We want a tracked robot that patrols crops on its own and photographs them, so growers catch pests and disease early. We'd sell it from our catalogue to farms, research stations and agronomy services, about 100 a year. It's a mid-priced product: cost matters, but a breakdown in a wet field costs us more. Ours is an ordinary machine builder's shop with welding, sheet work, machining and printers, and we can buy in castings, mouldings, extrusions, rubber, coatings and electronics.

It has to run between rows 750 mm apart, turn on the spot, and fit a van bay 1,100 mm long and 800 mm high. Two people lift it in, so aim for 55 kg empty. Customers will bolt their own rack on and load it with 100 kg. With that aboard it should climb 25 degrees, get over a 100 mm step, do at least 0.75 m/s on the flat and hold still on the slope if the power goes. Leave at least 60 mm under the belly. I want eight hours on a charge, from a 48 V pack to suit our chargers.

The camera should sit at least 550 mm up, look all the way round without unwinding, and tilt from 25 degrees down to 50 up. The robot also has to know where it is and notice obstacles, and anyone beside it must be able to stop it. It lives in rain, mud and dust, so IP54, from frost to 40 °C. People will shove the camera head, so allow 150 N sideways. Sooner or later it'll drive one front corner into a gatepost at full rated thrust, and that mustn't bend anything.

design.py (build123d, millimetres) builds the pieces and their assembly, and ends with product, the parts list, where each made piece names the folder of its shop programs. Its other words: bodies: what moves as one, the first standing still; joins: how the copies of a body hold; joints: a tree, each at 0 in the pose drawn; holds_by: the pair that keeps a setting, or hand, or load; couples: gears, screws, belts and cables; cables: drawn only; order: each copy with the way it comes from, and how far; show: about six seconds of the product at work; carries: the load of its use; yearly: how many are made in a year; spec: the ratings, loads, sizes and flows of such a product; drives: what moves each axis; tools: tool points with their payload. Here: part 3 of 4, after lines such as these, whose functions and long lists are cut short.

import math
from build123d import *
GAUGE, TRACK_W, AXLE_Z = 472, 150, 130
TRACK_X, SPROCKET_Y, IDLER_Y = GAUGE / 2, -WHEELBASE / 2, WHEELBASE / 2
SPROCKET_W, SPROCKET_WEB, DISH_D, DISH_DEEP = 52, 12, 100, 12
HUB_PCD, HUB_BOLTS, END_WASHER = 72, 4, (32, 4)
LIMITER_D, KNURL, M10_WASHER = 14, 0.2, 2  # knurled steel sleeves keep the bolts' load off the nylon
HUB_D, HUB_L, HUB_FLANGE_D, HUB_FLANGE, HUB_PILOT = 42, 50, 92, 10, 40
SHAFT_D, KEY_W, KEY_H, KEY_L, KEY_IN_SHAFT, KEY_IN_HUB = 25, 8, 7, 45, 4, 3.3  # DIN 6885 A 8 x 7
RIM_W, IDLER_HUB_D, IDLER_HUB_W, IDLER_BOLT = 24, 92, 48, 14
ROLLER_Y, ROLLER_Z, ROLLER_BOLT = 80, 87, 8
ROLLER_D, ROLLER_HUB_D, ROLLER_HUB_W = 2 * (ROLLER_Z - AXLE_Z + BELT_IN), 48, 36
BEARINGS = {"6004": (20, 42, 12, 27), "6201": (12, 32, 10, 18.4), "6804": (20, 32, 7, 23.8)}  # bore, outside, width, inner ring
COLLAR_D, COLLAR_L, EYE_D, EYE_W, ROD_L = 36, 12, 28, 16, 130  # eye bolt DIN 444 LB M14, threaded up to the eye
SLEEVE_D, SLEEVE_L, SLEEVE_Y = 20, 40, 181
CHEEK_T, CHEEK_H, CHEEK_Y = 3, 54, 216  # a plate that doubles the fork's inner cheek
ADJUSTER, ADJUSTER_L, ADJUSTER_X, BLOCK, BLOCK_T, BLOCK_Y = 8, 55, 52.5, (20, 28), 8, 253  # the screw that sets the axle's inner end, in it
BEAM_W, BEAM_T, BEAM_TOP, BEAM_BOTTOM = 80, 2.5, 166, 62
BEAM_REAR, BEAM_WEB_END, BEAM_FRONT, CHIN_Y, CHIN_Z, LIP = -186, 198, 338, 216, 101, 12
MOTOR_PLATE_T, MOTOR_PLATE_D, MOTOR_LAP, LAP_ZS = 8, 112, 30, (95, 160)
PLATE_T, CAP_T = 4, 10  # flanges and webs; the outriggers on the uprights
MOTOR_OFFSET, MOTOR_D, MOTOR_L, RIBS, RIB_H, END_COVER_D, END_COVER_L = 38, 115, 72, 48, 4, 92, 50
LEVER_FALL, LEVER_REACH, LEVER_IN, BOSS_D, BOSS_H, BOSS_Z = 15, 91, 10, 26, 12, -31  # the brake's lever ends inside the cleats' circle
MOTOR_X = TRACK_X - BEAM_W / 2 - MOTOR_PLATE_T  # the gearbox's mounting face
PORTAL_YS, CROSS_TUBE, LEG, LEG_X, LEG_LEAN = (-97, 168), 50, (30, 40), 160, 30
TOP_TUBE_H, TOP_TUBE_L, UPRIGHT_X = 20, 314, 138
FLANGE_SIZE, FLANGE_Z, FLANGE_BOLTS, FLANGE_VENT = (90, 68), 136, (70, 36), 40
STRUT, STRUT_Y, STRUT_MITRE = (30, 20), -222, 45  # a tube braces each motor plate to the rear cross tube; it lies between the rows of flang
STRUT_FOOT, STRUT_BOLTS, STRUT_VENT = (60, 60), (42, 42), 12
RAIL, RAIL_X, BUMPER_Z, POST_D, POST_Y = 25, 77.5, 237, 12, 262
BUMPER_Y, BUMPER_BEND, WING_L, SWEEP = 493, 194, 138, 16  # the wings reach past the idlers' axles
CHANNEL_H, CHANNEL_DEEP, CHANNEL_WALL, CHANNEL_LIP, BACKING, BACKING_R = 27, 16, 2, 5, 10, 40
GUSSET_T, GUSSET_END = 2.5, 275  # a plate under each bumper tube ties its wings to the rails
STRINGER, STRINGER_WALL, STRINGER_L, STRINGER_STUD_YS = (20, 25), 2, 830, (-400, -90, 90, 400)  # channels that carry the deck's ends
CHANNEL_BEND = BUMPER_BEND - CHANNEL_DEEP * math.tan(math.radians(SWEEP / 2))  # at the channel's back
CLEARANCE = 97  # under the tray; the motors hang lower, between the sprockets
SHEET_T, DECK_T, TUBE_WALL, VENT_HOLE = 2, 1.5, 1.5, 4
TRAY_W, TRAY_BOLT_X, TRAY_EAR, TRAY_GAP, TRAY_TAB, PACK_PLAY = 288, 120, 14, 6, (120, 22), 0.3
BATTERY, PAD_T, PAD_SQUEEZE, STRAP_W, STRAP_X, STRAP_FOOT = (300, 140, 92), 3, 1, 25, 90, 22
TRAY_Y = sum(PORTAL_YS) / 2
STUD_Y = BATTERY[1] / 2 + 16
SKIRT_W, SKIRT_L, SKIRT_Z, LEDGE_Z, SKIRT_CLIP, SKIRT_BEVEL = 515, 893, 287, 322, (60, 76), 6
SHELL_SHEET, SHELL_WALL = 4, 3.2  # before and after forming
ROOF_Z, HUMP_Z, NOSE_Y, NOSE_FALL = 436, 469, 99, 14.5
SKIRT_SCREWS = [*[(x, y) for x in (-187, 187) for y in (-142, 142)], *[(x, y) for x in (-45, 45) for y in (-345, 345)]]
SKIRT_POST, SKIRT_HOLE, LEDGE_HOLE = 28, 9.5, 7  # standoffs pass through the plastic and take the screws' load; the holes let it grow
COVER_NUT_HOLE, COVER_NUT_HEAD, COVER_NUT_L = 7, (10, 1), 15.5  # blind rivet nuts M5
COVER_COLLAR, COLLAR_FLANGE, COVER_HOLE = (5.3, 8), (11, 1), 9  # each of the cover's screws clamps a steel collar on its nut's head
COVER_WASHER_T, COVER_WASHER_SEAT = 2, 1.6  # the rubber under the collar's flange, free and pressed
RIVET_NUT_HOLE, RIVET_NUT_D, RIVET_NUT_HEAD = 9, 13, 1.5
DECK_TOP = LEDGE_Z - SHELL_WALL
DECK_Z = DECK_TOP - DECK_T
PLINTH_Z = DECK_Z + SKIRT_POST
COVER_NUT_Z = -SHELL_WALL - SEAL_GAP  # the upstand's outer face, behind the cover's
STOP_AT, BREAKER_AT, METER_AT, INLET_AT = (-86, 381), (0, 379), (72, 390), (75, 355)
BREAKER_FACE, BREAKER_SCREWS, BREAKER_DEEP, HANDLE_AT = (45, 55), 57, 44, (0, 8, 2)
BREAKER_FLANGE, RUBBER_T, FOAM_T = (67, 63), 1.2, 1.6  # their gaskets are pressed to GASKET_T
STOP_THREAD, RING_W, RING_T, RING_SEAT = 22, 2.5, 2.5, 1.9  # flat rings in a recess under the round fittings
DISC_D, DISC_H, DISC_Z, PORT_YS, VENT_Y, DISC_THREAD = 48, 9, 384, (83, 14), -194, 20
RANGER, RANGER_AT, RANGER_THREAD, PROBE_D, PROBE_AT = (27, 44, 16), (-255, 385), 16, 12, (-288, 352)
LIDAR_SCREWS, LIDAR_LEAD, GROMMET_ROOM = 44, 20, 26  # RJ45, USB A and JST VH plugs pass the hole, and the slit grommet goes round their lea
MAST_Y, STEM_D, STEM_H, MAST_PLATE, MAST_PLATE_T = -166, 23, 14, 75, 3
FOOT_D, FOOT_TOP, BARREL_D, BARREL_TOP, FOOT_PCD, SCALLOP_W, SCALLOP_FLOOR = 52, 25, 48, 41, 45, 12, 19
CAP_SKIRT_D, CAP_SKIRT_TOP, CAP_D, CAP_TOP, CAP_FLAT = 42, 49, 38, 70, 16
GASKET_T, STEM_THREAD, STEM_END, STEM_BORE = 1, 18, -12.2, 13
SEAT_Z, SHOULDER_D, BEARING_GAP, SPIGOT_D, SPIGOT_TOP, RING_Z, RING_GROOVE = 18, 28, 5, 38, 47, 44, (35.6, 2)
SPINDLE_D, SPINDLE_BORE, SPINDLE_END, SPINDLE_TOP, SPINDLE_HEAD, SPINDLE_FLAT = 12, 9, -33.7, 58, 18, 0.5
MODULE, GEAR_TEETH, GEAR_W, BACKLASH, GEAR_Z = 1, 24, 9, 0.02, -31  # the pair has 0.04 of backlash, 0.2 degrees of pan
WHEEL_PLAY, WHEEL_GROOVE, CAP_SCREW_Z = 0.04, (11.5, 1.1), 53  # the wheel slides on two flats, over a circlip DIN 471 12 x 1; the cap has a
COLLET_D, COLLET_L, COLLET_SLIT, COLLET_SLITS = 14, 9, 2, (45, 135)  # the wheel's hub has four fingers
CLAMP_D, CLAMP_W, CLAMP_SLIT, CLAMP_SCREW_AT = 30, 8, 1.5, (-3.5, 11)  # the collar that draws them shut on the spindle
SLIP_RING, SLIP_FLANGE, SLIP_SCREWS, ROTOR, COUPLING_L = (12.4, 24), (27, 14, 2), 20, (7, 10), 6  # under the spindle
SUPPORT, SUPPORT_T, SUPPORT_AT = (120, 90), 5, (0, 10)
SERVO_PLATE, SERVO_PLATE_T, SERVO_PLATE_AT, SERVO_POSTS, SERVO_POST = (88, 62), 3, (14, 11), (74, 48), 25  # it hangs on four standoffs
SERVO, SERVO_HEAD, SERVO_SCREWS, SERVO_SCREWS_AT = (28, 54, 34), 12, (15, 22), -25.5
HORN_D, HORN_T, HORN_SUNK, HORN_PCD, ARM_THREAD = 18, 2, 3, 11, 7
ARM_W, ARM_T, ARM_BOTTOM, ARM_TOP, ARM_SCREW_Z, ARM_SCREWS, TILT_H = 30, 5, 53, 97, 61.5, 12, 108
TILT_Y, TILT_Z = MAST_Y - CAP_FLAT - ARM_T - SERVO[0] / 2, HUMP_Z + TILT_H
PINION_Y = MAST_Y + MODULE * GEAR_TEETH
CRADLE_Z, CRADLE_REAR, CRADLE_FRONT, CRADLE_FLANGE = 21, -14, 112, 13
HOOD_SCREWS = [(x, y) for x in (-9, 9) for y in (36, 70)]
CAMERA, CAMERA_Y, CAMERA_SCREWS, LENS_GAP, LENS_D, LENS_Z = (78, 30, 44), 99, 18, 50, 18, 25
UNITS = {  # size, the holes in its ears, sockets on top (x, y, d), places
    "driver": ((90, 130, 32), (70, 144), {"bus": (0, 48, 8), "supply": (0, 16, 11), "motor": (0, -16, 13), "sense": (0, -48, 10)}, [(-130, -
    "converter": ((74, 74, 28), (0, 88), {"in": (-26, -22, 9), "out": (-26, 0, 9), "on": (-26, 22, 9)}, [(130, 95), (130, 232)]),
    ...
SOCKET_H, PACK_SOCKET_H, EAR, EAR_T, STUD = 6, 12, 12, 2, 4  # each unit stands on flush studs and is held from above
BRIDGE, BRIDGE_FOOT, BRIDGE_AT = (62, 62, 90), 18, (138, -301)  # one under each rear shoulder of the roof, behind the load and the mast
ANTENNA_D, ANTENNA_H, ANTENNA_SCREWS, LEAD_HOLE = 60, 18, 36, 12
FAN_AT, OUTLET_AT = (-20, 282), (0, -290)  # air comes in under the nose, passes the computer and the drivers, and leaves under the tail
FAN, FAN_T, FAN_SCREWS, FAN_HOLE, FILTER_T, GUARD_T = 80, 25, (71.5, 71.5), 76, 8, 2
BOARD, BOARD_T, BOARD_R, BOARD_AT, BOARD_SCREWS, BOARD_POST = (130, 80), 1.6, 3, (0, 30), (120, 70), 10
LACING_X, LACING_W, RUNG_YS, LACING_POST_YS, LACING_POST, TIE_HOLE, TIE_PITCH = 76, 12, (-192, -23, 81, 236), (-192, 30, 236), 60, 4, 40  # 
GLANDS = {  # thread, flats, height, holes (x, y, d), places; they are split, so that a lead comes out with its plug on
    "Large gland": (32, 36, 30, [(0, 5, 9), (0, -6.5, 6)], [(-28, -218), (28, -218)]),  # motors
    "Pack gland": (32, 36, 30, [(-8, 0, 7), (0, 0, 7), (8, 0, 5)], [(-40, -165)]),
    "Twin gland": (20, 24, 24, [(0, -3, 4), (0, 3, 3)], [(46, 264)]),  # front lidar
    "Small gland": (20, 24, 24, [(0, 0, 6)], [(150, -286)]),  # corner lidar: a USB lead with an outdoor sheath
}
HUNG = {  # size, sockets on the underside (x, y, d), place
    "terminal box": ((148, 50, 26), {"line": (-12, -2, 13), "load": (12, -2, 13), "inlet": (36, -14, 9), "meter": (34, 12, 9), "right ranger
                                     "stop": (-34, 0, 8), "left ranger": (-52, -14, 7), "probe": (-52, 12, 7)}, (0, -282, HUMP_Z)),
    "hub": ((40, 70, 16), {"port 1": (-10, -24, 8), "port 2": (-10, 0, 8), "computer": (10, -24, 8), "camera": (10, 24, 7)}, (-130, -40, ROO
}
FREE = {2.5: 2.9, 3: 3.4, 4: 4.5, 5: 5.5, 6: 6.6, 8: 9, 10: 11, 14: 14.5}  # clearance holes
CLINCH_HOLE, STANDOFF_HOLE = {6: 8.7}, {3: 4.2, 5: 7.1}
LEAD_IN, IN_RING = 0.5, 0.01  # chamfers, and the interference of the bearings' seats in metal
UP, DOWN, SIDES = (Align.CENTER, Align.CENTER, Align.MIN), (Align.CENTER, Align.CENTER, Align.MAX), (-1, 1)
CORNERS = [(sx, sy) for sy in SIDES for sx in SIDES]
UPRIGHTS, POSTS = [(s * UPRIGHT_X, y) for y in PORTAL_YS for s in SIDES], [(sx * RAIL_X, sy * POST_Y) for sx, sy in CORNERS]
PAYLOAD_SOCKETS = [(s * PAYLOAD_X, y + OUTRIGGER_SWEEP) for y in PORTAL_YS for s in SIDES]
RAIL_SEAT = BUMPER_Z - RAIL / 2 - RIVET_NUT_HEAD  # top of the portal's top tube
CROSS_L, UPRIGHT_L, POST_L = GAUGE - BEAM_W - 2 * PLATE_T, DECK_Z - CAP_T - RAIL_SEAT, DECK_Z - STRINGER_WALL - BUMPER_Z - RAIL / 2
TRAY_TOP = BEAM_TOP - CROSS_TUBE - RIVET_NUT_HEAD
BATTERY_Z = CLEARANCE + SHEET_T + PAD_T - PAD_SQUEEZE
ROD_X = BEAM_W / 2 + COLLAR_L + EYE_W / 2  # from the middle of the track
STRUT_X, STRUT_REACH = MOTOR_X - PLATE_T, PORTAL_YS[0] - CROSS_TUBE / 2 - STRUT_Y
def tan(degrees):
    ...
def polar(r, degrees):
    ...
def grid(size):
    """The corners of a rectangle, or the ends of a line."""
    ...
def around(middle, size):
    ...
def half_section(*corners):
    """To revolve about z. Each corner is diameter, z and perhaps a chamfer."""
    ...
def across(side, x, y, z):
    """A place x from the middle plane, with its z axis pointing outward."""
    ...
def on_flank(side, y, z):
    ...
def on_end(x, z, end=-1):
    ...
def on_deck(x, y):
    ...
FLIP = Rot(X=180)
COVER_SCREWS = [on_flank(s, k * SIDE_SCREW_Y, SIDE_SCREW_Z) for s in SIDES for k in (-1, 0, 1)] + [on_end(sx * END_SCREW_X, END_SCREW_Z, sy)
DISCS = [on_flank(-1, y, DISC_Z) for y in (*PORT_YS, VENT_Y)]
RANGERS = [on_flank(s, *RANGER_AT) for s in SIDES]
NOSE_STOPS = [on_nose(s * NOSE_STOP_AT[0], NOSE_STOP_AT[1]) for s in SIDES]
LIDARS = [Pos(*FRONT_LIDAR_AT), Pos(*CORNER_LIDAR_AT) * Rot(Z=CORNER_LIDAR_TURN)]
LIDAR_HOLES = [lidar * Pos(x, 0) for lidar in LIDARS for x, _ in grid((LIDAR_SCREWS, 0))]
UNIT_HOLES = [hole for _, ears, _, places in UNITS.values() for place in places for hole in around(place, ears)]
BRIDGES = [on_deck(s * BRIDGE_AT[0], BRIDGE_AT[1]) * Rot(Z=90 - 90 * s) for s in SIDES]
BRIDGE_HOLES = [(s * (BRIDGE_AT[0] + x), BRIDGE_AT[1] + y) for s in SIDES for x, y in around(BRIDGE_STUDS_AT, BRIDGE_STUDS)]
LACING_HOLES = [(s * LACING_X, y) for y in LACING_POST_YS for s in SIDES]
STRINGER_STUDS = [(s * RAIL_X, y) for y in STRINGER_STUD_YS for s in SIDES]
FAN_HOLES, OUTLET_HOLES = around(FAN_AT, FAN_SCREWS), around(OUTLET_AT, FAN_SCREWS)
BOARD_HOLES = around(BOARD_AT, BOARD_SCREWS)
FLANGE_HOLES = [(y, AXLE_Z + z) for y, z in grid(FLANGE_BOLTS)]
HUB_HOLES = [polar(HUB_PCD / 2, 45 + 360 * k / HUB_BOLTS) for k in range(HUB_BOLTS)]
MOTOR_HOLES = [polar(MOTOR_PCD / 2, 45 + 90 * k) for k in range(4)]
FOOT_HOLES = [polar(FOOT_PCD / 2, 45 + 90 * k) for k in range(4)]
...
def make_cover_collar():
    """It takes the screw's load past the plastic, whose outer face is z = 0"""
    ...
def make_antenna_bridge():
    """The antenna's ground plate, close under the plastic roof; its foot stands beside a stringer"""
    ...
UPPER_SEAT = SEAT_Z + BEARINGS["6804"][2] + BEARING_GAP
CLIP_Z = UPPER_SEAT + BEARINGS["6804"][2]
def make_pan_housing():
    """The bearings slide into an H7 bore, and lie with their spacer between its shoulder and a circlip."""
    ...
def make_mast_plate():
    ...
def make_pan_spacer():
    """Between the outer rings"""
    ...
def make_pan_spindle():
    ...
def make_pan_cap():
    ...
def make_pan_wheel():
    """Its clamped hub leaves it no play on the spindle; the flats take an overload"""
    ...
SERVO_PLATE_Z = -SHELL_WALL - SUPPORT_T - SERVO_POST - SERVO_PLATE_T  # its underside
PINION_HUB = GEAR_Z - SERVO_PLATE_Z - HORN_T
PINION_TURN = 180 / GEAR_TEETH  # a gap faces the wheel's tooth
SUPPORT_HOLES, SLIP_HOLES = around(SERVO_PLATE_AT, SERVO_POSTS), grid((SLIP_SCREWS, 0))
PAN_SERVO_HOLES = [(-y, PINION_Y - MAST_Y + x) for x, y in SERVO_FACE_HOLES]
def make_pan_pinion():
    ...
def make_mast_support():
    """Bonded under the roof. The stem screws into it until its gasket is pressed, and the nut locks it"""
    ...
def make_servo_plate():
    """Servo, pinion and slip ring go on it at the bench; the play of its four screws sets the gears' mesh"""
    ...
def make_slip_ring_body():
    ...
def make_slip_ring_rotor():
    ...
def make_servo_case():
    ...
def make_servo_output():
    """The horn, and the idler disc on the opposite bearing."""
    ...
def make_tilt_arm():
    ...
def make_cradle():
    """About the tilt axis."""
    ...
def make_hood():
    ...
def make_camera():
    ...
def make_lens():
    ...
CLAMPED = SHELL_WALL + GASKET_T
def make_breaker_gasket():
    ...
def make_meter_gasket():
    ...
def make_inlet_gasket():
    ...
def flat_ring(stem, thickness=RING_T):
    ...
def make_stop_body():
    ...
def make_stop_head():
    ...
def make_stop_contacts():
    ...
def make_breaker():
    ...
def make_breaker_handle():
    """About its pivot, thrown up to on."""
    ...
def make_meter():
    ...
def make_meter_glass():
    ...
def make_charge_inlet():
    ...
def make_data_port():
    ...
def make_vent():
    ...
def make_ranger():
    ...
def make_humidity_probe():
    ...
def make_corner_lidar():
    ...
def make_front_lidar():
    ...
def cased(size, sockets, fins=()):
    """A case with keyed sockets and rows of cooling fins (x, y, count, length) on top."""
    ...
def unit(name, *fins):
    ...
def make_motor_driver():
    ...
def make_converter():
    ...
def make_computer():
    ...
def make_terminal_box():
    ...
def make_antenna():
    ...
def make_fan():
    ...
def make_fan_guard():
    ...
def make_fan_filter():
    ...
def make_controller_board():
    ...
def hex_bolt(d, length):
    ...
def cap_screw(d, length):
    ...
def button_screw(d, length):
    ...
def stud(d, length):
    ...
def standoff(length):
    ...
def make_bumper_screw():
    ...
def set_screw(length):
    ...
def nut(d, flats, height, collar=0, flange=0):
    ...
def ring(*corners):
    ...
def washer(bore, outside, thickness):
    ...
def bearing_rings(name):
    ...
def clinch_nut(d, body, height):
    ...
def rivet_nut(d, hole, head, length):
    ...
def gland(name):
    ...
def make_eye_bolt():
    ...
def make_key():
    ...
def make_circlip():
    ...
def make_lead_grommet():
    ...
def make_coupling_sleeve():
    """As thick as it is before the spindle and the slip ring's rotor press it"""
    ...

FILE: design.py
CLAMP_SCREW = Pos(*CLAMP_SCREW_AT, CLAMP_W / 2) * Rot(Y=-90)


def make_wheel_clamp():
    with BuildPart() as collar:
        revolve(half_section((COLLET_D, 0), (CLAMP_D, 0, LEAD_IN), (CLAMP_D, CLAMP_W, LEAD_IN), (COLLET_D, CLAMP_W)), Axis.Z)
        Box(CLAMP_SLIT, CLAMP_D, CLAMP_W, align=(Align.CENTER, Align.MIN, Align.MIN), mode=Mode.SUBTRACT)
        with Locations(CLAMP_SCREW):  # counterbore, clearance and thread
            Cylinder(6 / 2, CLAMP_D, align=UP, mode=Mode.SUBTRACT)
            Cylinder(FREE[3] / 2, -CLAMP_SCREW_AT[0], align=DOWN, mode=Mode.SUBTRACT)
            Cylinder(3 / 2, CLAMP_D, align=DOWN, mode=Mode.SUBTRACT)
    return collar.part


def make_wheel_circlip():
    inner, gap = WHEEL_GROOVE[0] / 2, 3.3
    with BuildPart() as clip:
        with BuildSketch():
            with Locations((0, 0.4)):
                Circle(inner + 1.4)
            Rectangle(3 * gap, inner + gap, align=(Align.CENTER, Align.MAX))  # the lugs
            Circle(inner + gap, mode=Mode.INTERSECT)
            Circle(inner, mode=Mode.SUBTRACT)
            Rectangle(gap, 4 * inner, align=(Align.CENTER, Align.MAX), mode=Mode.SUBTRACT)
            with Locations(*around((0, -inner - 1), (2 * gap, 0))):
                Circle(0.85, mode=Mode.SUBTRACT)
        extrude(amount=1)
    return clip.part


def make_deck_grommet():
    bore, head, tip = LIDAR_LEAD - 4, LIDAR_LEAD + 4, -DECK_T - 4
    with BuildPart() as grommet:
        revolve(half_section((bore, 2), (head, 2, 0.8), (head, 0), (LIDAR_LEAD, 0), (LIDAR_LEAD, -DECK_T), (LIDAR_LEAD + 1.2, -DECK_T), (LIDAR_LEAD - 1, tip), (bore, tip)), Axis.Z)
        Box(head, 0.3, head, align=(Align.MIN, Align.CENTER, Align.CENTER), mode=Mode.SUBTRACT)
    return grommet.part


def make_pan_seal():
    with BuildPart() as seal:
        Torus(RING_GROOVE[0] / 2 + 0.75, 0.75)
    return seal.part


def make_stem_gasket():
    return washer(STEM_THREAD, STEM_D, RUBBER_T)


# ---------------------------------------------------------------- where each copy sits: left before right, rear before front

def at_z(places, z, flipped=False):
    return [place * Pos(Z=z) * Rot(X=180 * flipped) for place in places]


def at_holes(places, holes, z, flipped=False):
    return at_z([place * Pos(*hole) for place in places for hole in holes], z, flipped)


def both_ways(places, z):
    return [place * turn * Pos(Z=z) for place in places for turn in (Rot(), FLIP)]


def upright_plate(x, y, z, thickness):
    """A plate along the robot, with its middle at x."""
    return Pos(x - thickness / 2, y, z) * Plane.YZ.location


def on_axle(y, z, x):
    return [across(s, x, y, z) for s in SIDES]


HERE = [Pos()]
GEARBOXES = on_axle(SPROCKET_Y, AXLE_Z, MOTOR_X)
MOTORS = [gearbox * MOTOR_AXIS for gearbox in GEARBOXES]
MOTOR_ENDS = [motor * Pos(Z=-MOTOR_L) * Rot(Z=s * LEVER_FALL) for s, motor in zip(SIDES, MOTORS)]
SPROCKETS, IDLERS = on_axle(SPROCKET_Y, AXLE_Z, TRACK_X), on_axle(IDLER_Y, AXLE_Z, TRACK_X)
ROLLERS = [across(sx, TRACK_X, sy * ROLLER_Y, ROLLER_Z) for sx, sy in CORNERS]
SLEEVES = [Pos(s * (TRACK_X + ROD_X), SLEEVE_Y, AXLE_Z) * Rot(X=-90) for s in SIDES]
ADJUSTERS = [Pos(s * (TRACK_X - ADJUSTER_X), BLOCK_Y, AXLE_Z) * Rot(X=90) * Rot(Z=90 + 90 * s) for s in SIDES]
PORTALS = [Pos(0, y) for y in PORTAL_YS]
PORTAL_BOLTS = [across(-s, BEAM_W / 2 - TRACK_X, portal + y, z) for portal in PORTAL_YS for s in SIDES for y, z in FLANGE_HOLES]  # on the beams' inner walls
STRUT_FEET = [Pos(s * MOTOR_X, STRUT_Y, AXLE_Z) * Rot(Z=90 + 90 * s) * Plane.YZ.location for s in SIDES]
RAIL_BOLTS = [(s * RAIL_X, y) for y in PORTAL_YS for s in SIDES]
TRAY_BOLTS = [(s * TRAY_BOLT_X, y) for y in PORTAL_YS for s in SIDES]
STUDS = [(sx * STRAP_X, TRAY_Y + sy * STUD_Y) for sx, sy in CORNERS]
BUMPERS = [Rot(Z=turn) * Pos(0, CHANNEL_DEEP - BUMPER_Y, BUMPER_Z) for turn in (0, 180)]
UNIT_AT = {name: [on_deck(*place) for place in places] for name, (*_, places) in UNITS.items()}
HUNG_AT = {name: Pos(x, y, z - SHELL_WALL) * FLIP for name, (*_, (x, y, z)) in HUNG.items()}
STOP, BREAKER, METER, INLET = ([on_end(*at)] for at in (STOP_AT, BREAKER_AT, METER_AT, INLET_AT))
STOP += NOSE_STOPS
MAST, TILT = [Pos(0, MAST_Y, HUMP_Z)], [Pos(0, TILT_Y, TILT_Z)]
WHEEL_CLAMP = at_z(MAST, GEAR_Z + GEAR_W + COLLET_L - CLAMP_W)
PAN_SERVO, TILT_SERVO = [Pos(0, PINION_Y, HUMP_Z + SERVO_PLATE_Z - SERVO[2] / 2) * Rot(Z=90)], [TILT[0] * Plane.YZ.location]
PAN_HORN = [PAN_SERVO[0] * Rot(Z=PINION_TURN)]
ARM = [MAST[0] * Pos(0, -CAP_FLAT) * Plane.XZ.location]
CAMERA_SEAT = [TILT[0] * Pos(0, CAMERA_Y, CRADLE_Z + SHEET_T)]
HORN_FACE = SERVO[2] / 2 + HORN_T

PLACES = {
    "Track": [Pos(s * TRACK_X, 0, AXLE_Z) for s in SIDES],
    "Left beam": [Pos(-TRACK_X, 0)],
    "Right beam": [Pos(TRACK_X, 0)],
    "Beam end": [Pos(s * TRACK_X, BEAM_REAR, BEAM_BOTTOM) * Plane.XZ.location for s in SIDES],
    "Motor plate": [upright_plate(s * (MOTOR_X + MOTOR_PLATE_T / 2), SPROCKET_Y, AXLE_Z, MOTOR_PLATE_T) for s in SIDES],
    "Tension web": [Pos(s * (TRACK_X + (BEAM_W / 2 + ROD_X - SLEEVE_D / 2) / 2), SLEEVE_Y + SLEEVE_L / 2, AXLE_Z - PLATE_T / 2) for s in SIDES],
    "Tension sleeve": SLEEVES,
    "Cheek plate": [upright_plate(s * (TRACK_X - (BEAM_W + CHEEK_T) / 2), 0, 0, CHEEK_T) for s in SIDES],
    "Adjuster block": at_z(ADJUSTERS, -BLOCK_T),
    "Adjuster": at_z(ADJUSTERS, BLOCK_Y - IDLER_Y + COLLAR_D / 2 + ADJUSTER_L),
    "Beam nut": at_z(PORTAL_BOLTS, -BEAM_T, True),
    "Roller": ROLLERS,
    "Roller bearing inner ring": both_ways(ROLLERS, ROLLER_HUB_W / 2 - BEARINGS["6201"][2]),
    "Roller bush": both_ways(ROLLERS, 0),
    "Roller bolt": at_z(ROLLERS, BEAM_W / 2),
    "Roller nut": at_z(ROLLERS, -BEAM_W / 2, True),
    "Idler": IDLERS,
    "Idler bearing inner ring": both_ways(IDLERS, IDLER_HUB_W / 2 - BEARINGS["6004"][2]),
    "Idler bush": both_ways(IDLERS, 0),
    "Axle bolt": at_z(IDLERS, -BEAM_W / 2 - CHEEK_T - COLLAR_L, True),
    "Axle collar": at_z(IDLERS, BEAM_W / 2) + at_z(IDLERS, -BEAM_W / 2 - CHEEK_T, True),
    "Eye bolt": at_z(IDLERS, ROD_X),
    "Axle nut": at_z(IDLERS, ROD_X + EYE_W / 2),
    "Tension nut": at_z(SLEEVES, SLEEVE_L),
    "Gearbox case": GEARBOXES,
    "Gearbox shaft": GEARBOXES,
    "Motor housing": MOTORS,
    "Motor stator": MOTORS,
    "Motor rotor": MOTORS,
    "Motor encoder": MOTOR_ENDS,
    "Motor brake": MOTOR_ENDS,
    "Left end cover": MOTOR_ENDS[:1],
    "Right end cover": MOTOR_ENDS[1:],
    "Release lever": MOTOR_ENDS,
    "Motor bolt": at_holes(GEARBOXES, MOTOR_HOLES, MOTOR_PLATE_T),
    "Shaft key": [gearbox * Pos(SHAFT_D / 2 - KEY_IN_SHAFT, 0, KEY_Z) * Rot(Y=90) for gearbox in GEARBOXES],
    "Sprocket hub": at_z(GEARBOXES, SHAFT_SHOULDER),
    "Sprocket": SPROCKETS,
    "Bolt sleeve": at_holes(SPROCKETS, HUB_HOLES, SPROCKET_W / 2 - DISH_DEEP - SPROCKET_WEB),
    "Sprocket washer": at_holes(SPROCKETS, HUB_HOLES, SPROCKET_W / 2 - DISH_DEEP),
    "Sprocket bolt": at_holes(SPROCKETS, HUB_HOLES, SPROCKET_W / 2 - DISH_DEEP + M10_WASHER),
    "End washer": at_z(GEARBOXES, SHAFT_SHOULDER + HUB_L),
    "End bolt": at_z(GEARBOXES, SHAFT_SHOULDER + HUB_L + END_WASHER[1]),

    "Cross tube": at_z(PORTALS, BEAM_TOP - CROSS_TUBE / 2),
    "Portal flange": [upright_plate(s * (CROSS_L + PLATE_T) / 2, y, FLANGE_Z, PLATE_T) for y in PORTAL_YS for s in SIDES],
    "Leg": [portal * Rot(Z=turn) * Pos(-LEG_X, 0, BEAM_TOP) * Rot(Y=LEG_LEAN) for portal in PORTALS for turn in (0, 180)],
    "Top tube": at_z(PORTALS, RAIL_SEAT - TOP_TUBE_H / 2),
    "Upright": at_holes(HERE, UPRIGHTS, RAIL_SEAT),
    "Outrigger": [Pos(x, y, DECK_Z - CAP_T / 2) * Rot(Y=180 * (x < 0)) for x, y in UPRIGHTS],
    "Payload socket": at_holes(HERE, PAYLOAD_SOCKETS, DECK_Z),
    "Portal bolt": at_z(PORTAL_BOLTS, PLATE_T),
    "Strut": [Plane((s * STRUT_X, STRUT_Y, AXLE_Z), x_dir=polar(1, 90 - s * STRUT_MITRE), z_dir=polar(1, 90 + s * (90 - STRUT_MITRE))).location for s in SIDES],
    "Strut foot": STRUT_FEET,
    "Strut bolt": at_holes(STRUT_FEET, grid(STRUT_BOLTS), PLATE_T),
    "Rail nut": at_holes(HERE, RAIL_BOLTS, RAIL_SEAT),
    "Tray nut": at_holes(HERE, TRAY_BOLTS, BEAM_TOP - CROSS_TUBE, True),
    "Rail": [Pos(s * RAIL_X, 0, BUMPER_Z) for s in SIDES],
    "Rail screw": at_holes(HERE, RAIL_BOLTS, BUMPER_Z - RAIL / 2 + TUBE_WALL),
    "Bumper tube": BUMPERS,
    "Bumper gusset": at_z(BUMPERS, -RAIL / 2 - GUSSET_T),
    "Bumper channel": BUMPERS,
    "Bumper wing": [bumper * Rot(Y=turn) * Pos(CHANNEL_BEND, 0) * Rot(Z=SWEEP) for bumper in BUMPERS for turn in (180, 0)],
    "Bumper screw": at_z([bumper * screw for bumper in BUMPERS for screw in BUMPER_SCREWS], CHANNEL_WALL),
    "Deck post": at_holes(HERE, POSTS, BUMPER_Z + RAIL / 2),
    "Post screw": at_holes(HERE, POSTS, BUMPER_Z + RAIL / 2 - TUBE_WALL, True),
    "Battery tray": [Pos(0, TRAY_Y, CLEARANCE)],
    "Strap stud": at_holes(HERE, STUDS, CLEARANCE),
    "Battery pad": [Pos(0, TRAY_Y, CLEARANCE + SHEET_T)],
    "Battery": [Pos(0, TRAY_Y, BATTERY_Z)],
    "Battery strap": [Pos(s * STRAP_X, TRAY_Y, CLEARANCE + SHEET_T) * Rot(Z=90) for s in SIDES],
    "Strap nut": at_holes(HERE, STUDS, CLEARANCE + 2 * SHEET_T),
    "Tray bolt": at_holes(HERE, TRAY_BOLTS, TRAY_TOP - SHEET_T, True),

    "Deck": [Pos(Z=DECK_Z)],
    "Deck screw": at_holes(HERE, UPRIGHTS + POSTS, DECK_TOP),
    "Stringer": [Pos(s * RAIL_X, 0, DECK_Z) for s in SIDES],
    "Deck stud": at_holes(HERE, UNIT_HOLES + BRIDGE_HOLES + LACING_HOLES, DECK_Z) + at_holes(HERE, STRINGER_STUDS, DECK_TOP, True),
    "Stringer nut": at_holes(HERE, STRINGER_STUDS, DECK_Z - STRINGER_WALL, True),
    "Skirt standoff": at_holes(HERE, SKIRT_SCREWS, DECK_Z),
    "Board standoff": at_holes(HERE, BOARD_HOLES, DECK_Z),
    "Large gland": at_holes(HERE, GLANDS["Large gland"][-1], DECK_TOP),
    "Pack gland": at_holes(HERE, GLANDS["Pack gland"][-1], DECK_TOP),
    "Twin gland": at_holes(HERE, GLANDS["Twin gland"][-1], DECK_TOP),
    "Small gland": at_holes(HERE, GLANDS["Small gland"][-1], DECK_TOP),
    "Large gland nut": at_holes(HERE, GLANDS["Large gland"][-1] + GLANDS["Pack gland"][-1], DECK_Z, True),
    "Twin gland nut": at_holes(HERE, GLANDS["Twin gland"][-1], DECK_Z, True),
    "Small gland nut": at_holes(HERE, GLANDS["Small gland"][-1], DECK_Z, True),
    "Deck grommet": at_z(LIDARS, DECK_TOP),
    "Motor driver": UNIT_AT["driver"],
    "Converter 12 V": UNIT_AT["converter"][:1],
    "Converter 19 V": UNIT_AT["converter"][1:],
    "Contactor": UNIT_AT["contactor"],
    "Precharge unit": UNIT_AT["precharge"],
    "Fuse block": UNIT_AT["fuse block"],
    "Charge diode": UNIT_AT["diode"],
    "Computer": UNIT_AT["computer"],
    "RTK receiver": UNIT_AT["receiver"],
    "Inertial unit": UNIT_AT["inertial unit"],
    "Modem": UNIT_AT["modem"],
    "Radio receiver": UNIT_AT["radio"],
    "Unit nut": at_holes(HERE, UNIT_HOLES, DECK_TOP + EAR_T),
    "Controller board": [Pos(*BOARD_AT, DECK_Z + BOARD_POST)],
    "Board screw": at_holes(HERE, BOARD_HOLES, DECK_Z + BOARD_POST + BOARD_T),
    "Antenna bridge": BRIDGES,
    "Bridge nut": at_holes(HERE, BRIDGE_HOLES, DECK_TOP + SHEET_T),
    "Antenna": at_z(BRIDGES, BRIDGE[2]),
    "Antenna screw": at_holes(BRIDGES, grid((ANTENNA_SCREWS, 0)), BRIDGE[2] - SHEET_T, True),
    "Fan": [on_deck(*FAN_AT)],
    "Fan guard": [on_deck(*FAN_AT) * Pos(Z=FAN_T)],
    "Fan filter": at_holes(HERE, (FAN_AT, OUTLET_AT), DECK_Z),
    "Fan screw": at_holes(HERE, FAN_HOLES, DECK_Z - FILTER_T, True),
    "Outlet screw": at_holes(HERE, OUTLET_HOLES, DECK_Z - FILTER_T, True),
    "Fan nut": at_holes(HERE, FAN_HOLES, DECK_TOP + FAN_T + GUARD_T) + at_holes(HERE, OUTLET_HOLES, DECK_TOP),
    "Lacing post": at_holes(HERE, LACING_HOLES, DECK_TOP),
    "Lacing frame": at_z(HERE, DECK_TOP + LACING_POST),
    "Lacing screw": at_holes(HERE, LACING_HOLES, DECK_TOP + LACING_POST + SHEET_T),
    "Skirt": HERE,
    "Skirt washer": at_holes(HERE, SKIRT_SCREWS, PLINTH_Z),
    "Skirt screw": at_holes(HERE, SKIRT_SCREWS, PLINTH_Z + 1),
    "Skirt nut": at_z(COVER_SCREWS, COVER_NUT_Z),
    "Cover seal": HERE,
    "Deck seal": HERE,
    "Front lidar": at_z(LIDARS[:1], LEDGE_Z),
    "Corner lidar": at_z(LIDARS[1:], LEDGE_Z),
    "Lidar screw": at_z(LIDAR_HOLES, DECK_Z, True),

    "Cover": HERE,
    "Cover collar": COVER_SCREWS,
    "Cover washer": at_z(COVER_SCREWS, COVER_WASHER_SEAT - COVER_WASHER_T),
    "Cover screw": at_z(COVER_SCREWS, COVER_WASHER_SEAT + COLLAR_FLANGE[1]),
    "Terminal box": [HUNG_AT["terminal box"]],
    "USB hub": [HUNG_AT["hub"]],
    "Stop body": STOP,
    "Stop head": STOP,
    "Stop ring": at_z(STOP, RING_SEAT - RING_T),
    "Stop nut": at_z(STOP, -SHELL_WALL, True),
    "Stop contacts": STOP,
    "Breaker": BREAKER,
    "Breaker handle": [BREAKER[0] * Pos(*HANDLE_AT)],
    "Breaker gasket": at_z(BREAKER, -CLAMPED),
    "Breaker screw": BREAKER_HOLES,
    "Meter": at_z(METER, GASKET_T),
    "Meter glass": at_z(METER, GASKET_T + 1),
    "Meter gasket": at_z(METER, GASKET_T - FOAM_T),
    "Charge inlet": at_z(INLET, GASKET_T),
    "Inlet gasket": at_z(INLET, GASKET_T - RUBBER_T),
    "Inlet screw": at_z(INLET_HOLES, GASKET_T + 3),
    "Inlet nut": at_z(INLET_HOLES, -SHELL_WALL, True),
    "Data port": DISCS[:2],
    "Vent": DISCS[2:],
    "Port ring": at_z(DISCS, RING_SEAT - RING_T),
    "Port nut": at_z(DISCS, -SHELL_WALL, True),
    "Ranger": RANGERS,
    "Ranger ring": at_z(RANGERS, RING_SEAT - RING_T),
    "Ranger nut": at_z(RANGERS, -SHELL_WALL, True),
    "Humidity probe": [on_flank(-1, *PROBE_AT)],

    "Pan housing": MAST,
    "Mast plate": at_z(MAST, STEM_H - MAST_PLATE_T),
    "Foot screw": at_holes(MAST, FOOT_HOLES, SCALLOP_FLOOR),
    "Stem gasket": MAST,
    "Mast support": at_z(MAST, -SHELL_WALL - SUPPORT_T),
    "Support stud": at_holes(MAST, SUPPORT_HOLES, -SHELL_WALL, True),
    "Servo post": at_holes(MAST, SUPPORT_HOLES, -SHELL_WALL - SUPPORT_T, True),
    "Servo plate": at_z(MAST, SERVO_PLATE_Z),
    "Servo plate screw": at_holes(MAST, SUPPORT_HOLES, SERVO_PLATE_Z, True),
    "Stem nut": at_z(MAST, -SHELL_WALL - SUPPORT_T, True),
    "Pan bearing inner ring": at_z(MAST, SEAT_Z) + at_z(MAST, UPPER_SEAT),
    "Pan spacer": at_z(MAST, UPPER_SEAT - BEARING_GAP),
    "Circlip": at_z(MAST, CLIP_Z),
    "Pan seal": at_z(MAST, RING_Z),
    "Pan spindle": MAST,
    "Pan wheel": at_z(MAST, GEAR_Z),
    "Wheel clamp": WHEEL_CLAMP,
    "Clamp screw": [WHEEL_CLAMP[0] * CLAMP_SCREW],
    "Wheel circlip": at_z(MAST, GEAR_Z - 1),
    "Coupling sleeve": at_z(MAST, SPINDLE_END),
    "Slip ring body": at_z(MAST, SERVO_PLATE_Z),
    "Slip ring rotor": at_z(MAST, SERVO_PLATE_Z),
    "Slip ring screw": at_holes(MAST, SLIP_HOLES, SERVO_PLATE_Z - SLIP_FLANGE[2], True),
    "Pan cap": MAST,
    "Lead grommet": at_z(MAST, CAP_TOP),
    "Cap set screw": [MAST[0] * Pos(SPINDLE_HEAD / 2 - SPINDLE_FLAT + 10, 0, CAP_SCREW_Z) * Rot(Y=90)],
    "Servo case": PAN_SERVO + TILT_SERVO,
    "Servo output": PAN_HORN + TILT_SERVO,
    "Pan servo screw": at_holes(MAST, PAN_SERVO_HOLES, SERVO_PLATE_Z + SERVO_PLATE_T),
    "Pan pinion": at_z(PAN_HORN, HORN_FACE + PINION_HUB),
    "Pinion screw": at_holes(PAN_HORN, HORN_HOLES, HORN_FACE + PINION_HUB + GEAR_W),
    "Tilt arm": ARM,
    "Arm screw": at_holes(ARM, ARM_HOLES, ARM_T),
    "Tilt servo screw": at_holes(ARM, ARM_SERVO_HOLES, 0, True),
    "Cradle": TILT,
    "Cradle screw": at_holes(TILT_SERVO, HORN_HOLES, HORN_FACE + SHEET_T) + at_holes(TILT_SERVO, HORN_HOLES, -HORN_FACE - SHEET_T, True),
    "Camera": CAMERA_SEAT,
    "Lens": [CAMERA_SEAT[0] * Pos(s * LENS_GAP / 2, CAMERA[1] / 2 + 2, LENS_Z) * Rot(X=-90) for s in SIDES],
    "Camera screw": at_holes(CAMERA_SEAT, grid((CAMERA_SCREWS, 0)), -SHEET_T, True),
    "Hood": TILT,
    "Hood insert": at_holes(TILT, HOOD_SCREWS, CRADLE_Z + SHEET_T, True),
    "Hood screw": at_holes(TILT, HOOD_SCREWS, CRADLE_Z, True),
}
PLACES |= {f"{name} bearing outer ring": PLACES[f"{name} bearing inner ring"] for name in ("Roller", "Idler", "Pan")}


def placed(name, piece):
    return [place * piece for place in PLACES[name]]


if __name__ == "__main__":
    assembly = Compound(children=[
        *placed("Track", make_track()),  # Track
        *placed("Left beam", make_left_beam()),  # Left beam
        *placed("Right beam", make_right_beam()),  # Right beam
        *placed("Beam end", make_beam_end()),  # Beam end
        *placed("Motor plate", make_motor_plate()),  # Motor plate
        *placed("Tension web", make_tension_web()),  # Tension web
        *placed("Tension sleeve", make_tension_sleeve()),  # Tension sleeve
        *placed("Cheek plate", make_cheek_plate()),  # Cheek plate
        *placed("Adjuster block", make_adjuster_block()),  # Adjuster block
        *placed("Adjuster", hex_bolt(ADJUSTER, ADJUSTER_L)),  # Adjuster
        *placed("Beam nut", clinch_nut(6, 11, 4)),  # Beam nut
        *placed("Roller", make_roller()),  # Roller
        *placed("Roller bearing inner ring", bearing_rings("6201")[0]),  # Roller bearing inner ring
        *placed("Roller bearing outer ring", bearing_rings("6201")[1]),  # Roller bearing outer ring
        *placed("Roller bush", make_roller_bush()),  # Roller bush
        *placed("Roller bolt", hex_bolt(8, 90)),  # Roller bolt
        *placed("Roller nut", nut(8, 13, 6.8, collar=2.4)),  # Roller nut
        *placed("Idler", make_idler()),  # Idler
        *placed("Idler bearing inner ring", bearing_rings("6004")[0]),  # Idler bearing inner ring
        *placed("Idler bearing outer ring", bearing_rings("6004")[1]),  # Idler bearing outer ring
        *placed("Idler bush", make_idler_bush()),  # Idler bush
        *placed("Axle bolt", hex_bolt(14, 140)),  # Axle bolt
        *placed("Axle collar", make_axle_collar()),  # Axle collar
        *placed("Eye bolt", make_eye_bolt()),  # Eye bolt
        *placed("Axle nut", nut(14, 21, 14, flange=29.9)),  # Axle nut
        *placed("Tension nut", nut(14, 21, 12.8, collar=4.2)),  # Tension nut
        *placed("Gearbox case", make_gearbox_case()),  # Gearbox case
        *placed("Gearbox shaft", make_gearbox_shaft()),  # Gearbox shaft
        *placed("Motor housing", make_motor_housing()),  # Motor housing
        *placed("Motor stator", make_motor_stator()),  # Motor stator
        *placed("Motor rotor", make_motor_rotor()),  # Motor rotor
        *placed("Motor encoder", make_motor_encoder()),  # Motor encoder
        *placed("Motor brake", make_motor_brake()),  # Motor brake
        *placed("Left end cover", make_left_end_cover()),  # Left end cover

        *placed("Right end cover", make_right_end_cover()),  # Right end cover
        *placed("Release lever", make_release_lever()),  # Release lever
        *placed("Motor bolt", hex_bolt(8, 20)),  # Motor bolt
        *placed("Shaft key", make_key()),  # Shaft key
        *placed("Sprocket hub", make_sprocket_hub()),  # Sprocket hub
        *placed("Sprocket", make_sprocket()),  # Sprocket
        *placed("Bolt sleeve", washer(10.5, LIMITER_D + KNURL, SPROCKET_WEB)),  # Bolt sleeve
        *placed("Sprocket washer", washer(10.5, 20, M10_WASHER)),  # Sprocket washer
        *placed("Sprocket bolt", hex_bolt(10, 25)),  # Sprocket bolt
        *placed("End washer", make_end_washer()),  # End washer
        *placed("End bolt", hex_bolt(8, 25)),  # End bolt
        *placed("Cross tube", make_cross_tube()),  # Cross tube
        *placed("Portal flange", make_portal_flange()),  # Portal flange
        *placed("Leg", make_leg()),  # Leg
        *placed("Top tube", make_top_tube()),  # Top tube
        *placed("Upright", make_upright()),  # Upright
        *placed("Outrigger", make_outrigger()),  # Outrigger
        *placed("Payload socket", make_payload_socket()),  # Payload socket
        *placed("Portal bolt", hex_bolt(6, 12)),  # Portal bolt
        *placed("Strut", make_strut()),  # Strut
        *placed("Strut foot", make_strut_foot()),  # Strut foot
        *placed("Strut bolt", hex_bolt(6, 12)),  # Strut bolt
        *placed("Rail nut", rivet_nut(6, RIVET_NUT_HOLE, (RIVET_NUT_D, RIVET_NUT_HEAD), 14)),  # Rail nut
        *placed("Tray nut", rivet_nut(6, RIVET_NUT_HOLE, (RIVET_NUT_D, RIVET_NUT_HEAD), 14)),  # Tray nut
        *placed("Rail", make_rail()),  # Rail
        *placed("Rail screw", cap_screw(6, 20)),  # Rail screw
        *placed("Bumper tube", make_bumper_tube()),  # Bumper tube
        *placed("Bumper gusset", make_bumper_gusset()),  # Bumper gusset
        *placed("Bumper channel", make_bumper_channel()),  # Bumper channel
        *placed("Bumper wing", make_bumper_wing()),  # Bumper wing
        *placed("Bumper screw", make_bumper_screw()),  # Bumper screw
        *placed("Deck post", make_deck_post()),  # Deck post
        *placed("Post screw", button_screw(6, 12)),  # Post screw
        *placed("Battery tray", make_battery_tray()),  # Battery tray
        *placed("Strap stud", stud(5, 12)),  # Strap stud
        *placed("Battery pad", make_battery_pad()),  # Battery pad
        *placed("Battery", make_battery()),  # Battery
        *placed("Battery strap", make_battery_strap()),  # Battery strap
        *placed("Strap nut", nut(5, 8, 4.7, collar=1.5)),  # Strap nut
        *placed("Tray bolt", hex_bolt(6, 20)),  # Tray bolt
        *placed("Deck", make_deck()),  # Deck
        *placed("Deck screw", button_screw(6, 16)),  # Deck screw
        *placed("Stringer", make_stringer()),  # Stringer
        *placed("Deck stud", stud(STUD, 10)),  # Deck stud
        *placed("Stringer nut", nut(4, 7, 3.2, collar=1.8)),  # Stringer nut
        *placed("Skirt standoff", washer(5, STANDOFF_HOLE[5], SKIRT_POST)),  # Skirt standoff
        *placed("Board standoff", washer(3, STANDOFF_HOLE[3], BOARD_POST)),  # Board standoff
        *placed("Large gland", gland("Large gland")),  # Large gland
        *placed("Pack gland", gland("Pack gland")),  # Pack gland
        *placed("Twin gland", gland("Twin gland")),  # Twin gland
        *placed("Small gland", gland("Small gland")),  # Small gland
        *placed("Large gland nut", nut(32, 36, 4)),  # Large gland nut
        *placed("Twin gland nut", nut(20, 24, 3)),  # Twin gland nut
        *placed("Small gland nut", nut(20, 24, 3)),  # Small gland nut
        *placed("Deck grommet", make_deck_grommet()),  # Deck grommet
        *placed("Motor driver", make_motor_driver()),  # Motor driver
        *placed("Converter 12 V", make_converter()),  # Converter 12 V
        *placed("Converter 19 V", make_converter()),  # Converter 19 V
        *placed("Contactor", unit("contactor")),  # Contactor
        *placed("Precharge unit", unit("precharge")),  # Precharge unit
        *placed("Fuse block", unit("fuse block")),  # Fuse block
        *placed("Charge diode", unit("diode")),  # Charge diode
        *placed("Computer", make_computer()),  # Computer
        *placed("RTK receiver", unit("receiver")),  # RTK receiver
        *placed("Inertial unit", unit("inertial unit")),  # Inertial unit
        *placed("Modem", unit("modem")),  # Modem
        *placed("Radio receiver", unit("radio")),  # Radio receiver
        *placed("Unit nut", nut(4, 7, 3.2, collar=1.8)),  # Unit nut
        *placed("Controller board", make_controller_board()),  # Controller board
        *placed("Board screw", button_screw(3, 8)),  # Board screw
        *placed("Antenna bridge", make_antenna_bridge()),  # Antenna bridge
        *placed("Bridge nut", nut(4, 7, 3.2, collar=1.8)),  # Bridge nut
        *placed("Antenna", make_antenna()),  # Antenna
        *placed("Antenna screw", button_screw(4, 8)),  # Antenna screw
        *placed("Fan", make_fan()),  # Fan
        *placed("Fan guard", make_fan_guard()),  # Fan guard
        *placed("Fan filter", make_fan_filter()),  # Fan filter
        *placed("Fan screw", button_screw(4, 45)),  # Fan screw
        *placed("Outlet screw", button_screw(4, 16)),  # Outlet screw
        *placed("Fan nut", nut(4, 7, 3.2, collar=1.8)),  # Fan nut
        *placed("Lacing post", standoff(LACING_POST)),  # Lacing post
        *placed("Lacing frame", make_lacing_frame()),  # Lacing frame
        *placed("Lacing screw", button_screw(4, 8)),  # Lacing screw
        *placed("Skirt", make_skirt()),  # Skirt
        *placed("Skirt washer", washer(5.3, 15, 1)),  # Skirt washer
        *placed("Skirt screw", button_screw(5, 12)),  # Skirt screw
        *placed("Skirt nut", rivet_nut(5, COVER_NUT_HOLE, COVER_NUT_HEAD, COVER_NUT_L - COVER_NUT_HEAD[1])),  # Skirt nut
        *placed("Cover seal", make_cover_seal()),  # Cover seal
        *placed("Deck seal", make_deck_seal()),  # Deck seal
        *placed("Front lidar", make_front_lidar()),  # Front lidar
        *placed("Corner lidar", make_corner_lidar()),  # Corner lidar
        *placed("Lidar screw", button_screw(4, 12)),  # Lidar screw
        *placed("Cover", make_cover()),  # Cover
        *placed("Cover collar", make_cover_collar()),  # Cover collar
        *placed("Cover washer", washer(COVER_COLLAR[1], COLLAR_FLANGE[0], COVER_WASHER_T)),  # Cover washer
        *placed("Cover screw", cap_screw(5, 25)),  # Cover screw
        *placed("Terminal box", make_terminal_box()),  # Terminal box
        *placed("USB hub", cased(*HUNG["hub"][:2])),  # USB hub
        *placed("Stop body", make_stop_body()),  # Stop body
        *placed("Stop head", make_stop_head()),  # Stop head
        *placed("Stop ring", flat_ring(STOP_THREAD)),  # Stop ring
        *placed("Stop nut", nut(22, 27, 3)),  # Stop nut
        *placed("Stop contacts", make_stop_contacts()),  # Stop contacts
        *placed("Breaker", make_breaker()),  # Breaker
        *placed("Breaker handle", make_breaker_handle()),  # Breaker handle
        *placed("Breaker gasket", make_breaker_gasket()),  # Breaker gasket
        *placed("Breaker screw", button_screw(3, 8)),  # Breaker screw
        *placed("Meter", make_meter()),  # Meter
        *placed("Meter glass", make_meter_glass()),  # Meter glass
        *placed("Meter gasket", make_meter_gasket()),  # Meter gasket
        *placed("Charge inlet", make_charge_inlet()),  # Charge inlet
        *placed("Inlet gasket", make_inlet_gasket()),  # Inlet gasket
        *placed("Inlet screw", button_screw(3, 12)),  # Inlet screw
        *placed("Inlet nut", nut(3, 5.5, 2.4)),  # Inlet nut
        *placed("Data port", make_data_port()),  # Data port
        *placed("Vent", make_vent()),  # Vent
        *placed("Port ring", flat_ring(DISC_THREAD)),  # Port ring
        *placed("Port nut", nut(20, 24, 3)),  # Port nut
        *placed("Ranger", make_ranger()),  # Ranger
        *placed("Ranger ring", flat_ring(RANGER_THREAD)),  # Ranger ring
        *placed("Ranger nut", nut(16, 19, 2.8)),  # Ranger nut
        *placed("Humidity probe", make_humidity_probe()),  # Humidity probe
        *placed("Pan housing", make_pan_housing()),  # Pan housing
        *placed("Mast plate", make_mast_plate()),  # Mast plate
        *placed("Foot screw", cap_screw(3, 8)),  # Foot screw
        *placed("Stem gasket", make_stem_gasket()),  # Stem gasket
        *placed("Mast support", make_mast_support()),  # Mast support
        *placed("Support stud", stud(STUD, 10)),  # Support stud
        *placed("Servo post", standoff(SERVO_POST)),  # Servo post
        *placed("Servo plate", make_servo_plate()),  # Servo plate
        *placed("Servo plate screw", button_screw(4, 8)),  # Servo plate screw
        *placed("Stem nut", nut(18, 24, 4)),  # Stem nut
        *placed("Pan bearing inner ring", bearing_rings("6804")[0]),  # Pan bearing inner ring
        *placed("Pan bearing outer ring", bearing_rings("6804")[1]),  # Pan bearing outer ring
        *placed("Pan spacer", make_pan_spacer()),  # Pan spacer
        *placed("Circlip", make_circlip()),  # Circlip
        *placed("Pan seal", make_pan_seal()),  # Pan seal
        *placed("Pan spindle", make_pan_spindle()),  # Pan spindle
        *placed("Pan wheel", make_pan_wheel()),  # Pan wheel
        *placed("Wheel clamp", make_wheel_clamp()),  # Wheel clamp
        *placed("Clamp screw", cap_screw(3, 10)),  # Clamp screw
        *placed("Wheel circlip", make_wheel_circlip()),  # Wheel circlip
        *placed("Coupling sleeve", make_coupling_sleeve()),  # Coupling sleeve
        *placed("Slip ring body", make_slip_ring_body()),  # Slip ring body
        *placed("Slip ring rotor", make_slip_ring_rotor()),  # Slip ring rotor
        *placed("Slip ring screw", button_screw(3, 5)),  # Slip ring screw
        *placed("Pan cap", make_pan_cap()),  # Pan cap
        *placed("Lead grommet", make_lead_grommet()),  # Lead grommet
        *placed("Cap set screw", set_screw(10)),  # Cap set screw
        *placed("Servo case", make_servo_case()),  # Servo case
        *placed("Servo output", make_servo_output()),  # Servo output
        *placed("Pan servo screw", button_screw(2.5, 6)),  # Pan servo screw
        *placed("Pan pinion", make_pan_pinion()),  # Pan pinion
        *placed("Pinion screw", button_screw(2.5, 16)),  # Pinion screw
        *placed("Tilt arm", make_tilt_arm()),  # Tilt arm
        *placed("Arm screw", cap_screw(3, 10)),  # Arm screw
        *placed("Tilt servo screw", cap_screw(3, 10)),  # Tilt servo screw
        *placed("Cradle", make_cradle()),  # Cradle
        *placed("Cradle screw", button_screw(2.5, 6)),  # Cradle screw
        *placed("Camera", make_camera()),  # Camera
        *placed("Lens", make_lens()),  # Lens
        *placed("Camera screw", button_screw(3, 8)),  # Camera screw
        *placed("Hood", make_hood()),  # Hood
        *placed("Hood insert", ring((3, 0), (4, 0), (4, -6), (3, -6))),  # Hood insert
        *placed("Hood screw", button_screw(3, 8)),  # Hood screw
    ])


# ---------------------------------------------------------------- names, joins and steps

AT = {f"{name}-{k}": place for name, places in PLACES.items() for k, place in enumerate(places, 1)}


def xyz(vector):
    return [round(v, 4) + 0.0 for v in vector]


def copies(*names, side=0, y=None):
    """The copies of these pieces: all, those on one side, or those near one y."""
    return [copy for name in names for copy, at in AT.items()
            if name in (copy, copy.rpartition("-")[0]) and side * at.position.X >= 0 and (y is None or abs(at.position.Y - y) < 50)]


def joined(name, how, *others):
    """Each copy, to the nearest copy of the others."""
    return [[copy, min(copies(*others), key=lambda other: (AT[other].position - AT[copy].position).length), how] for copy in copies(name)]


def put(*names, way=None, travel=0, **where):
    return [{"put": copies(*names, **where)} | ({"from": xyz(way), "travel": travel} if way else {})]


def fit(*names, travel, way=1, **where):
    """Each copy comes in along its own z axis; way = -1 from its other end."""
    steps = {}
    for copy in copies(*names, **where):
        steps.setdefault(tuple(xyz(AT[copy].z_axis.direction * way)), []).append(copy)
    return [{"put": batch, "from": list(axis), "travel": travel} for axis, batch in steps.items()]


def group(name, steps, way=None, travel=0):
    return [{"group": name, "steps": steps}, {"put": ["@" + name]} | ({"from": xyz(way), "travel": travel} if way else {})]


def bearing(name):
    return f"{name} bearing inner ring", f"{name} bearing outer ring"


ABOVE, BELOW, FORE, AFT = (0, 0, 1), (0, 0, -1), (0, 1, 0), (0, -1, 0)
HANDS = {-1: "left", 1: "right"}
BEAMS = "Left beam", "Right beam"
MOTOR_PARTS = "Gearbox case", "Gearbox shaft", "Motor housing", "Motor stator", "Motor rotor", "Motor encoder", "Motor brake", "Left end cover", "Right end cover", "Release lever"
WHEELS = {"idler": ("Idler", IDLER_Y, AXLE_Z), "rear roller": ("Roller", -ROLLER_Y, ROLLER_Z), "front roller": ("Roller", ROLLER_Y, ROLLER_Z)}


def wheel_steps(name, **where):
    """Each bush is pressed into its bearing first, with the inner ring on the anvil; a tube over its collar then presses the outer ring into the wheel."""
    steps = put(name, **where)
    for hat, *rings in zip(*(copies(piece, **where) for piece in (f"{name} bush", *bearing(name)))):
        steps += group(hat.lower(), put(*rings) + fit(hat, travel=50), AT[hat].z_axis.direction, 50)
    return steps


def track_unit(s):
    out, inward, hand = (s, 0, 0), (-s, 0, 0), HANDS[s]
    steps = put(*BEAMS, side=s) + fit("Beam nut", travel=10, side=s) + put("Beam end", way=AFT, travel=20, side=s) + put("Motor plate", way=inward, travel=20, side=s)
    steps += put("Tension web", way=out, travel=30, side=s) + put("Tension sleeve", way=out, travel=30, side=s)
    steps += put("Cheek plate", way=inward, travel=20, side=s) + put("Adjuster block", way=inward, travel=30, side=s)
    for wheel_name, (name, y, _) in WHEELS.items():
        steps += group(f"{hand} {wheel_name}", wheel_steps(name, side=s, y=y), *((FORE, 160) if name == "Idler" else (BELOW, 100)))
    steps += fit("Roller bolt", travel=110, side=s) + fit("Roller nut", travel=30, side=s)
    steps += group(f"{hand} tensioner", put("Eye bolt", side=s) + put("Tension nut", way=AFT, travel=70, side=s), FORE, 170) + put("Axle collar", way=FORE, travel=60, side=s)
    steps += fit("Axle bolt", travel=150, side=s) + fit("Axle nut", travel=30, side=s) + fit("Adjuster", travel=60, side=s)
    steps += put(*MOTOR_PARTS, way=inward, travel=80, side=s) + fit("Motor bolt", travel=30, side=s) + fit("Shaft key", travel=80, side=s)
    for name in ("Sprocket hub", "Sprocket", "Bolt sleeve", "Sprocket washer", "Sprocket bolt", "End washer", "End bolt"):
        steps += fit(name, travel=80, side=s)
    # the endless track is levered over the wheels with the idler drawn back
    return group(f"{hand} track unit", steps + [{"put": copies("Track", side=s), "in_place": "wound"}], out, 200)


def portal(y):
    steps = put("Cross tube", y=y) + [step for s in SIDES for step in put("Portal flange", way=(s, 0, 0), travel=20, side=s, y=y)]
    if y == PORTAL_YS[0]:
        for s, hand in HANDS.items():
            steps += group(f"{hand} strut", put("Strut", side=s) + fit("Strut foot", travel=20, way=-1, side=s), AFT, 40)
    for name in ("Leg", "Top tube", "Upright", "Outrigger", "Payload socket"):
        steps += put(name, way=ABOVE, travel=40, y=y)
    return steps + fit("Rail nut", "Tray nut", travel=110, y=y)


def rail_frame():
    steps = put("Rail") + put("Bumper tube-1", way=AFT, travel=50) + put("Bumper tube-2", way=FORE, travel=50) + put("Bumper gusset", way=BELOW, travel=20)
    for copy in copies("Bumper channel", "Bumper wing"):
        steps += put(copy, way=-AT[copy].y_axis.direction, travel=60)
    return steps + fit("Bumper screw", travel=30) + fit("Deck post", travel=20) + fit("Post screw", travel=50)


def battery_pack():
    steps = put("Battery tray") + fit("Strap stud", travel=20, way=-1) + fit("Battery pad", travel=30) + fit("Battery", travel=30)
    return steps + fit("Battery strap", travel=120) + fit("Strap nut", travel=120)


def deck():
    steps = put("Deck") + fit("Deck stud", "Skirt standoff", "Board standoff", travel=40, way=-1) + put("Stringer", way=BELOW, travel=20) + fit("Stringer nut", travel=40)
    steps += [{"put": copies("Deck seal"), "in_place": "poured"}]
    steps += group("skirt", put("Skirt") + fit("Skirt nut", travel=80) + [{"put": copies("Cover seal"), "in_place": "wound"}], ABOVE, 150) + fit("Skirt washer", travel=60) + fit("Skirt screw", travel=60)
    steps += fit(*GLANDS, travel=60) + fit("Large gland nut", "Twin gland nut", "Small gland nut", travel=60)
    steps += fit("Motor driver", "Converter 12 V", "Converter 19 V", "Contactor", "Precharge unit", "Fuse block", "Charge diode", "Computer", "RTK receiver", "Inertial unit", "Modem", "Radio receiver", travel=60)
    steps += fit("Unit nut", "Controller board", "Fan", travel=60) + fit("Board screw", "Fan guard", travel=60) + put("Fan filter", way=BELOW, travel=40) + fit("Fan screw", "Outlet screw", travel=60) + fit("Fan nut", travel=60)
    for s, hand in HANDS.items():
        steps += group(f"{hand} antenna", put("Antenna bridge", side=s) + fit("Antenna", travel=20, side=s) + fit("Antenna screw", travel=100, side=s), ABOVE, 60)
    steps += fit("Bridge nut", "Lacing post", travel=90) + fit("Lacing frame", travel=30) + fit("Lacing screw", travel=30)
    return steps + fit("Deck grommet", travel=100) + fit("Front lidar", "Corner lidar", travel=100) + fit("Lidar screw", travel=50)


def mast():
    spindle = put("Pan spindle") + fit(*[f"{ring}-1" for ring in bearing("Pan")], travel=60, way=-1) + fit("Pan spacer", travel=40) + fit(*[f"{ring}-2" for ring in bearing("Pan")], travel=40)
    steps = put("Pan housing") + put("Mast plate", way=BELOW, travel=40) + fit("Foot screw", travel=40) + group("spindle", spindle, ABOVE, 90)
    return steps + fit("Circlip", travel=30) + fit("Pan seal", travel=30) + fit("Pan cap", travel=30) + fit("Cap set screw", "Lead grommet", travel=40) + put("Stem gasket", way=BELOW, travel=40)


def head():
    steps = put("Servo case-2", "Servo output-2") + put("Tilt arm", way=FORE, travel=20) + fit("Tilt servo screw", travel=20)
    steps += put("Cradle", way=ABOVE, travel=40) + fit("Cradle screw", travel=20) + put("Camera", "Lens", way=ABOVE, travel=20) + fit("Camera screw", travel=90)
    return steps + group("hood", put("Hood") + fit("Hood insert", travel=30), ABOVE, 80) + fit("Hood screw", travel=90)


def sealed(seal, *fitting):
    """The ring goes on the fitting's stem, and both into the wall."""
    return group(seal.lower(), put(*fitting) + fit(seal, travel=30, way=-1), AT[seal].z_axis.direction, 40)


def cover():
    pan_drive = put("Servo plate") + put("Servo case-1", "Servo output-1", way=BELOW, travel=20) + fit("Pan servo screw", travel=20) + fit("Pan pinion", travel=20) + fit("Pinion screw", travel=30)
    pan_drive += put("Slip ring body", "Slip ring rotor", way=BELOW, travel=50) + fit("Slip ring screw", travel=40)
    steps = put("Cover")
    for button in zip(copies("Stop ring"), copies("Stop body"), copies("Stop head")):
        steps += sealed(*button)
    steps += fit("Stop nut", travel=30) + fit("Stop contacts", travel=30, way=-1)
    steps += fit("Breaker", "Breaker handle", "Breaker gasket", travel=40, way=-1) + fit("Breaker screw", travel=30) + fit("Meter", "Meter glass", "Meter gasket", travel=40)
    steps += fit("Charge inlet", "Inlet gasket", travel=40) + fit("Inlet screw", travel=30) + fit("Inlet nut", travel=30)
    for seal, fitting in zip(copies("Port ring", "Ranger ring"), copies("Data port", "Vent", "Ranger")):
        steps += sealed(seal, fitting)
    steps += fit("Port nut", "Ranger nut", travel=30) + fit("Humidity probe", travel=20, way=-1)
    steps += fit("Terminal box", "USB hub", travel=170) + group("mast support", put("Mast support") + fit("Support stud", travel=20, way=-1), BELOW, 170)
    steps += group("mast", mast(), ABOVE, 50) + fit("Stem nut", travel=170) + group("pan wheel", put("Pan wheel") + fit("Wheel clamp", travel=20), BELOW, 170)
    steps += put("Wheel circlip", way=BELOW, travel=170) + fit("Clamp screw", travel=40)
    steps += put("Coupling sleeve", way=BELOW, travel=170) + fit("Servo post", travel=170) + group("pan drive", pan_drive, BELOW, 150) + fit("Servo plate screw", travel=150)
    return steps + group("head", head(), AFT, 60) + fit("Arm screw", travel=40)


# ---------------------------------------------------------------- wiring

BEND = 3.8  # radius of the cables' bends, in diameters
MAIN_D, POLES = 7, {"red": -4, "black": 4}  # single leads of 10 mm2, and the places of plus and minus in their plugs


def rounded(d, corners, body="frame"):
    """Points and headings along straight runs with round corners."""
    corners = [Vector(corner) for corner in corners]
    ways = [(b - a).normalized() for a, b in zip(corners, corners[1:])]
    points = [(corners[0], ways[0])]
    for corner, before, after in zip(corners[1:], ways, ways[1:]):
        setback = BEND * d * tan(before.get_angle(after) / 2)
        points += [(corner - before * setback, before), (corner + after * setback, after)]
    return [[body, xyz(point), xyz(way)] for point, way in points + [(corners[-1], ways[-1])]]


def cable(d, colour, *corners):
    return {"d": d, "finish": f"{colour} rubber", "through": rounded(d, corners)}


def lead(d, colour, start, end, level, *by):
    """From terminal to terminal, level between them; an end that is a list has its own corners."""
    def leave(terminal):
        if isinstance(terminal, list):
            return terminal + [(*terminal[-1][:2], level)]
        at, way = terminal.position, terminal.z_axis.direction
        return [at, at + way * (abs(level - at.Z) if abs(way.Z) > 0.99 else 1.4 * BEND * d)]
    return cable(d, colour, *leave(start), *[(*spot, level)[:3] for spot in by], *leave(end)[::-1])


def laced(d, colour, start, end, over, *by):
    """It lies on the lacing frame, or on so many mm of other leads there, and is tied to each rail and rung that it passes."""
    return lead(d, colour, start, end, DECK_TOP + LACING_POST + SHEET_T + over + d / 2, *by)


def service_loop(d, colour, name, end, level, *by):
    """From its cord grip in the terminal box to its plug on the deck. It is tied nowhere, and hangs in a hairpin above the laced leads."""
    grip = trunk(name).position
    return cable(d, colour, grip, grip + Vector(0, 50), *[(*spot, level) for spot in by], (end.position.X, end.position.Y, level), end.position)


def elbow(d, colour, start, end):
    """Straight out of a panel part, and up into the socket above."""
    at, way = start.position, start.z_axis.direction
    return cable(d, colour, at, at + way * ((end.position.Y - at.Y) / way.Y), end.position)


def socket(name, which, k=0):
    (_, _, height), _, sockets, _ = UNITS[name]
    return UNIT_AT[name][k] * Pos(*sockets[which][:2], height + SOCKET_H)
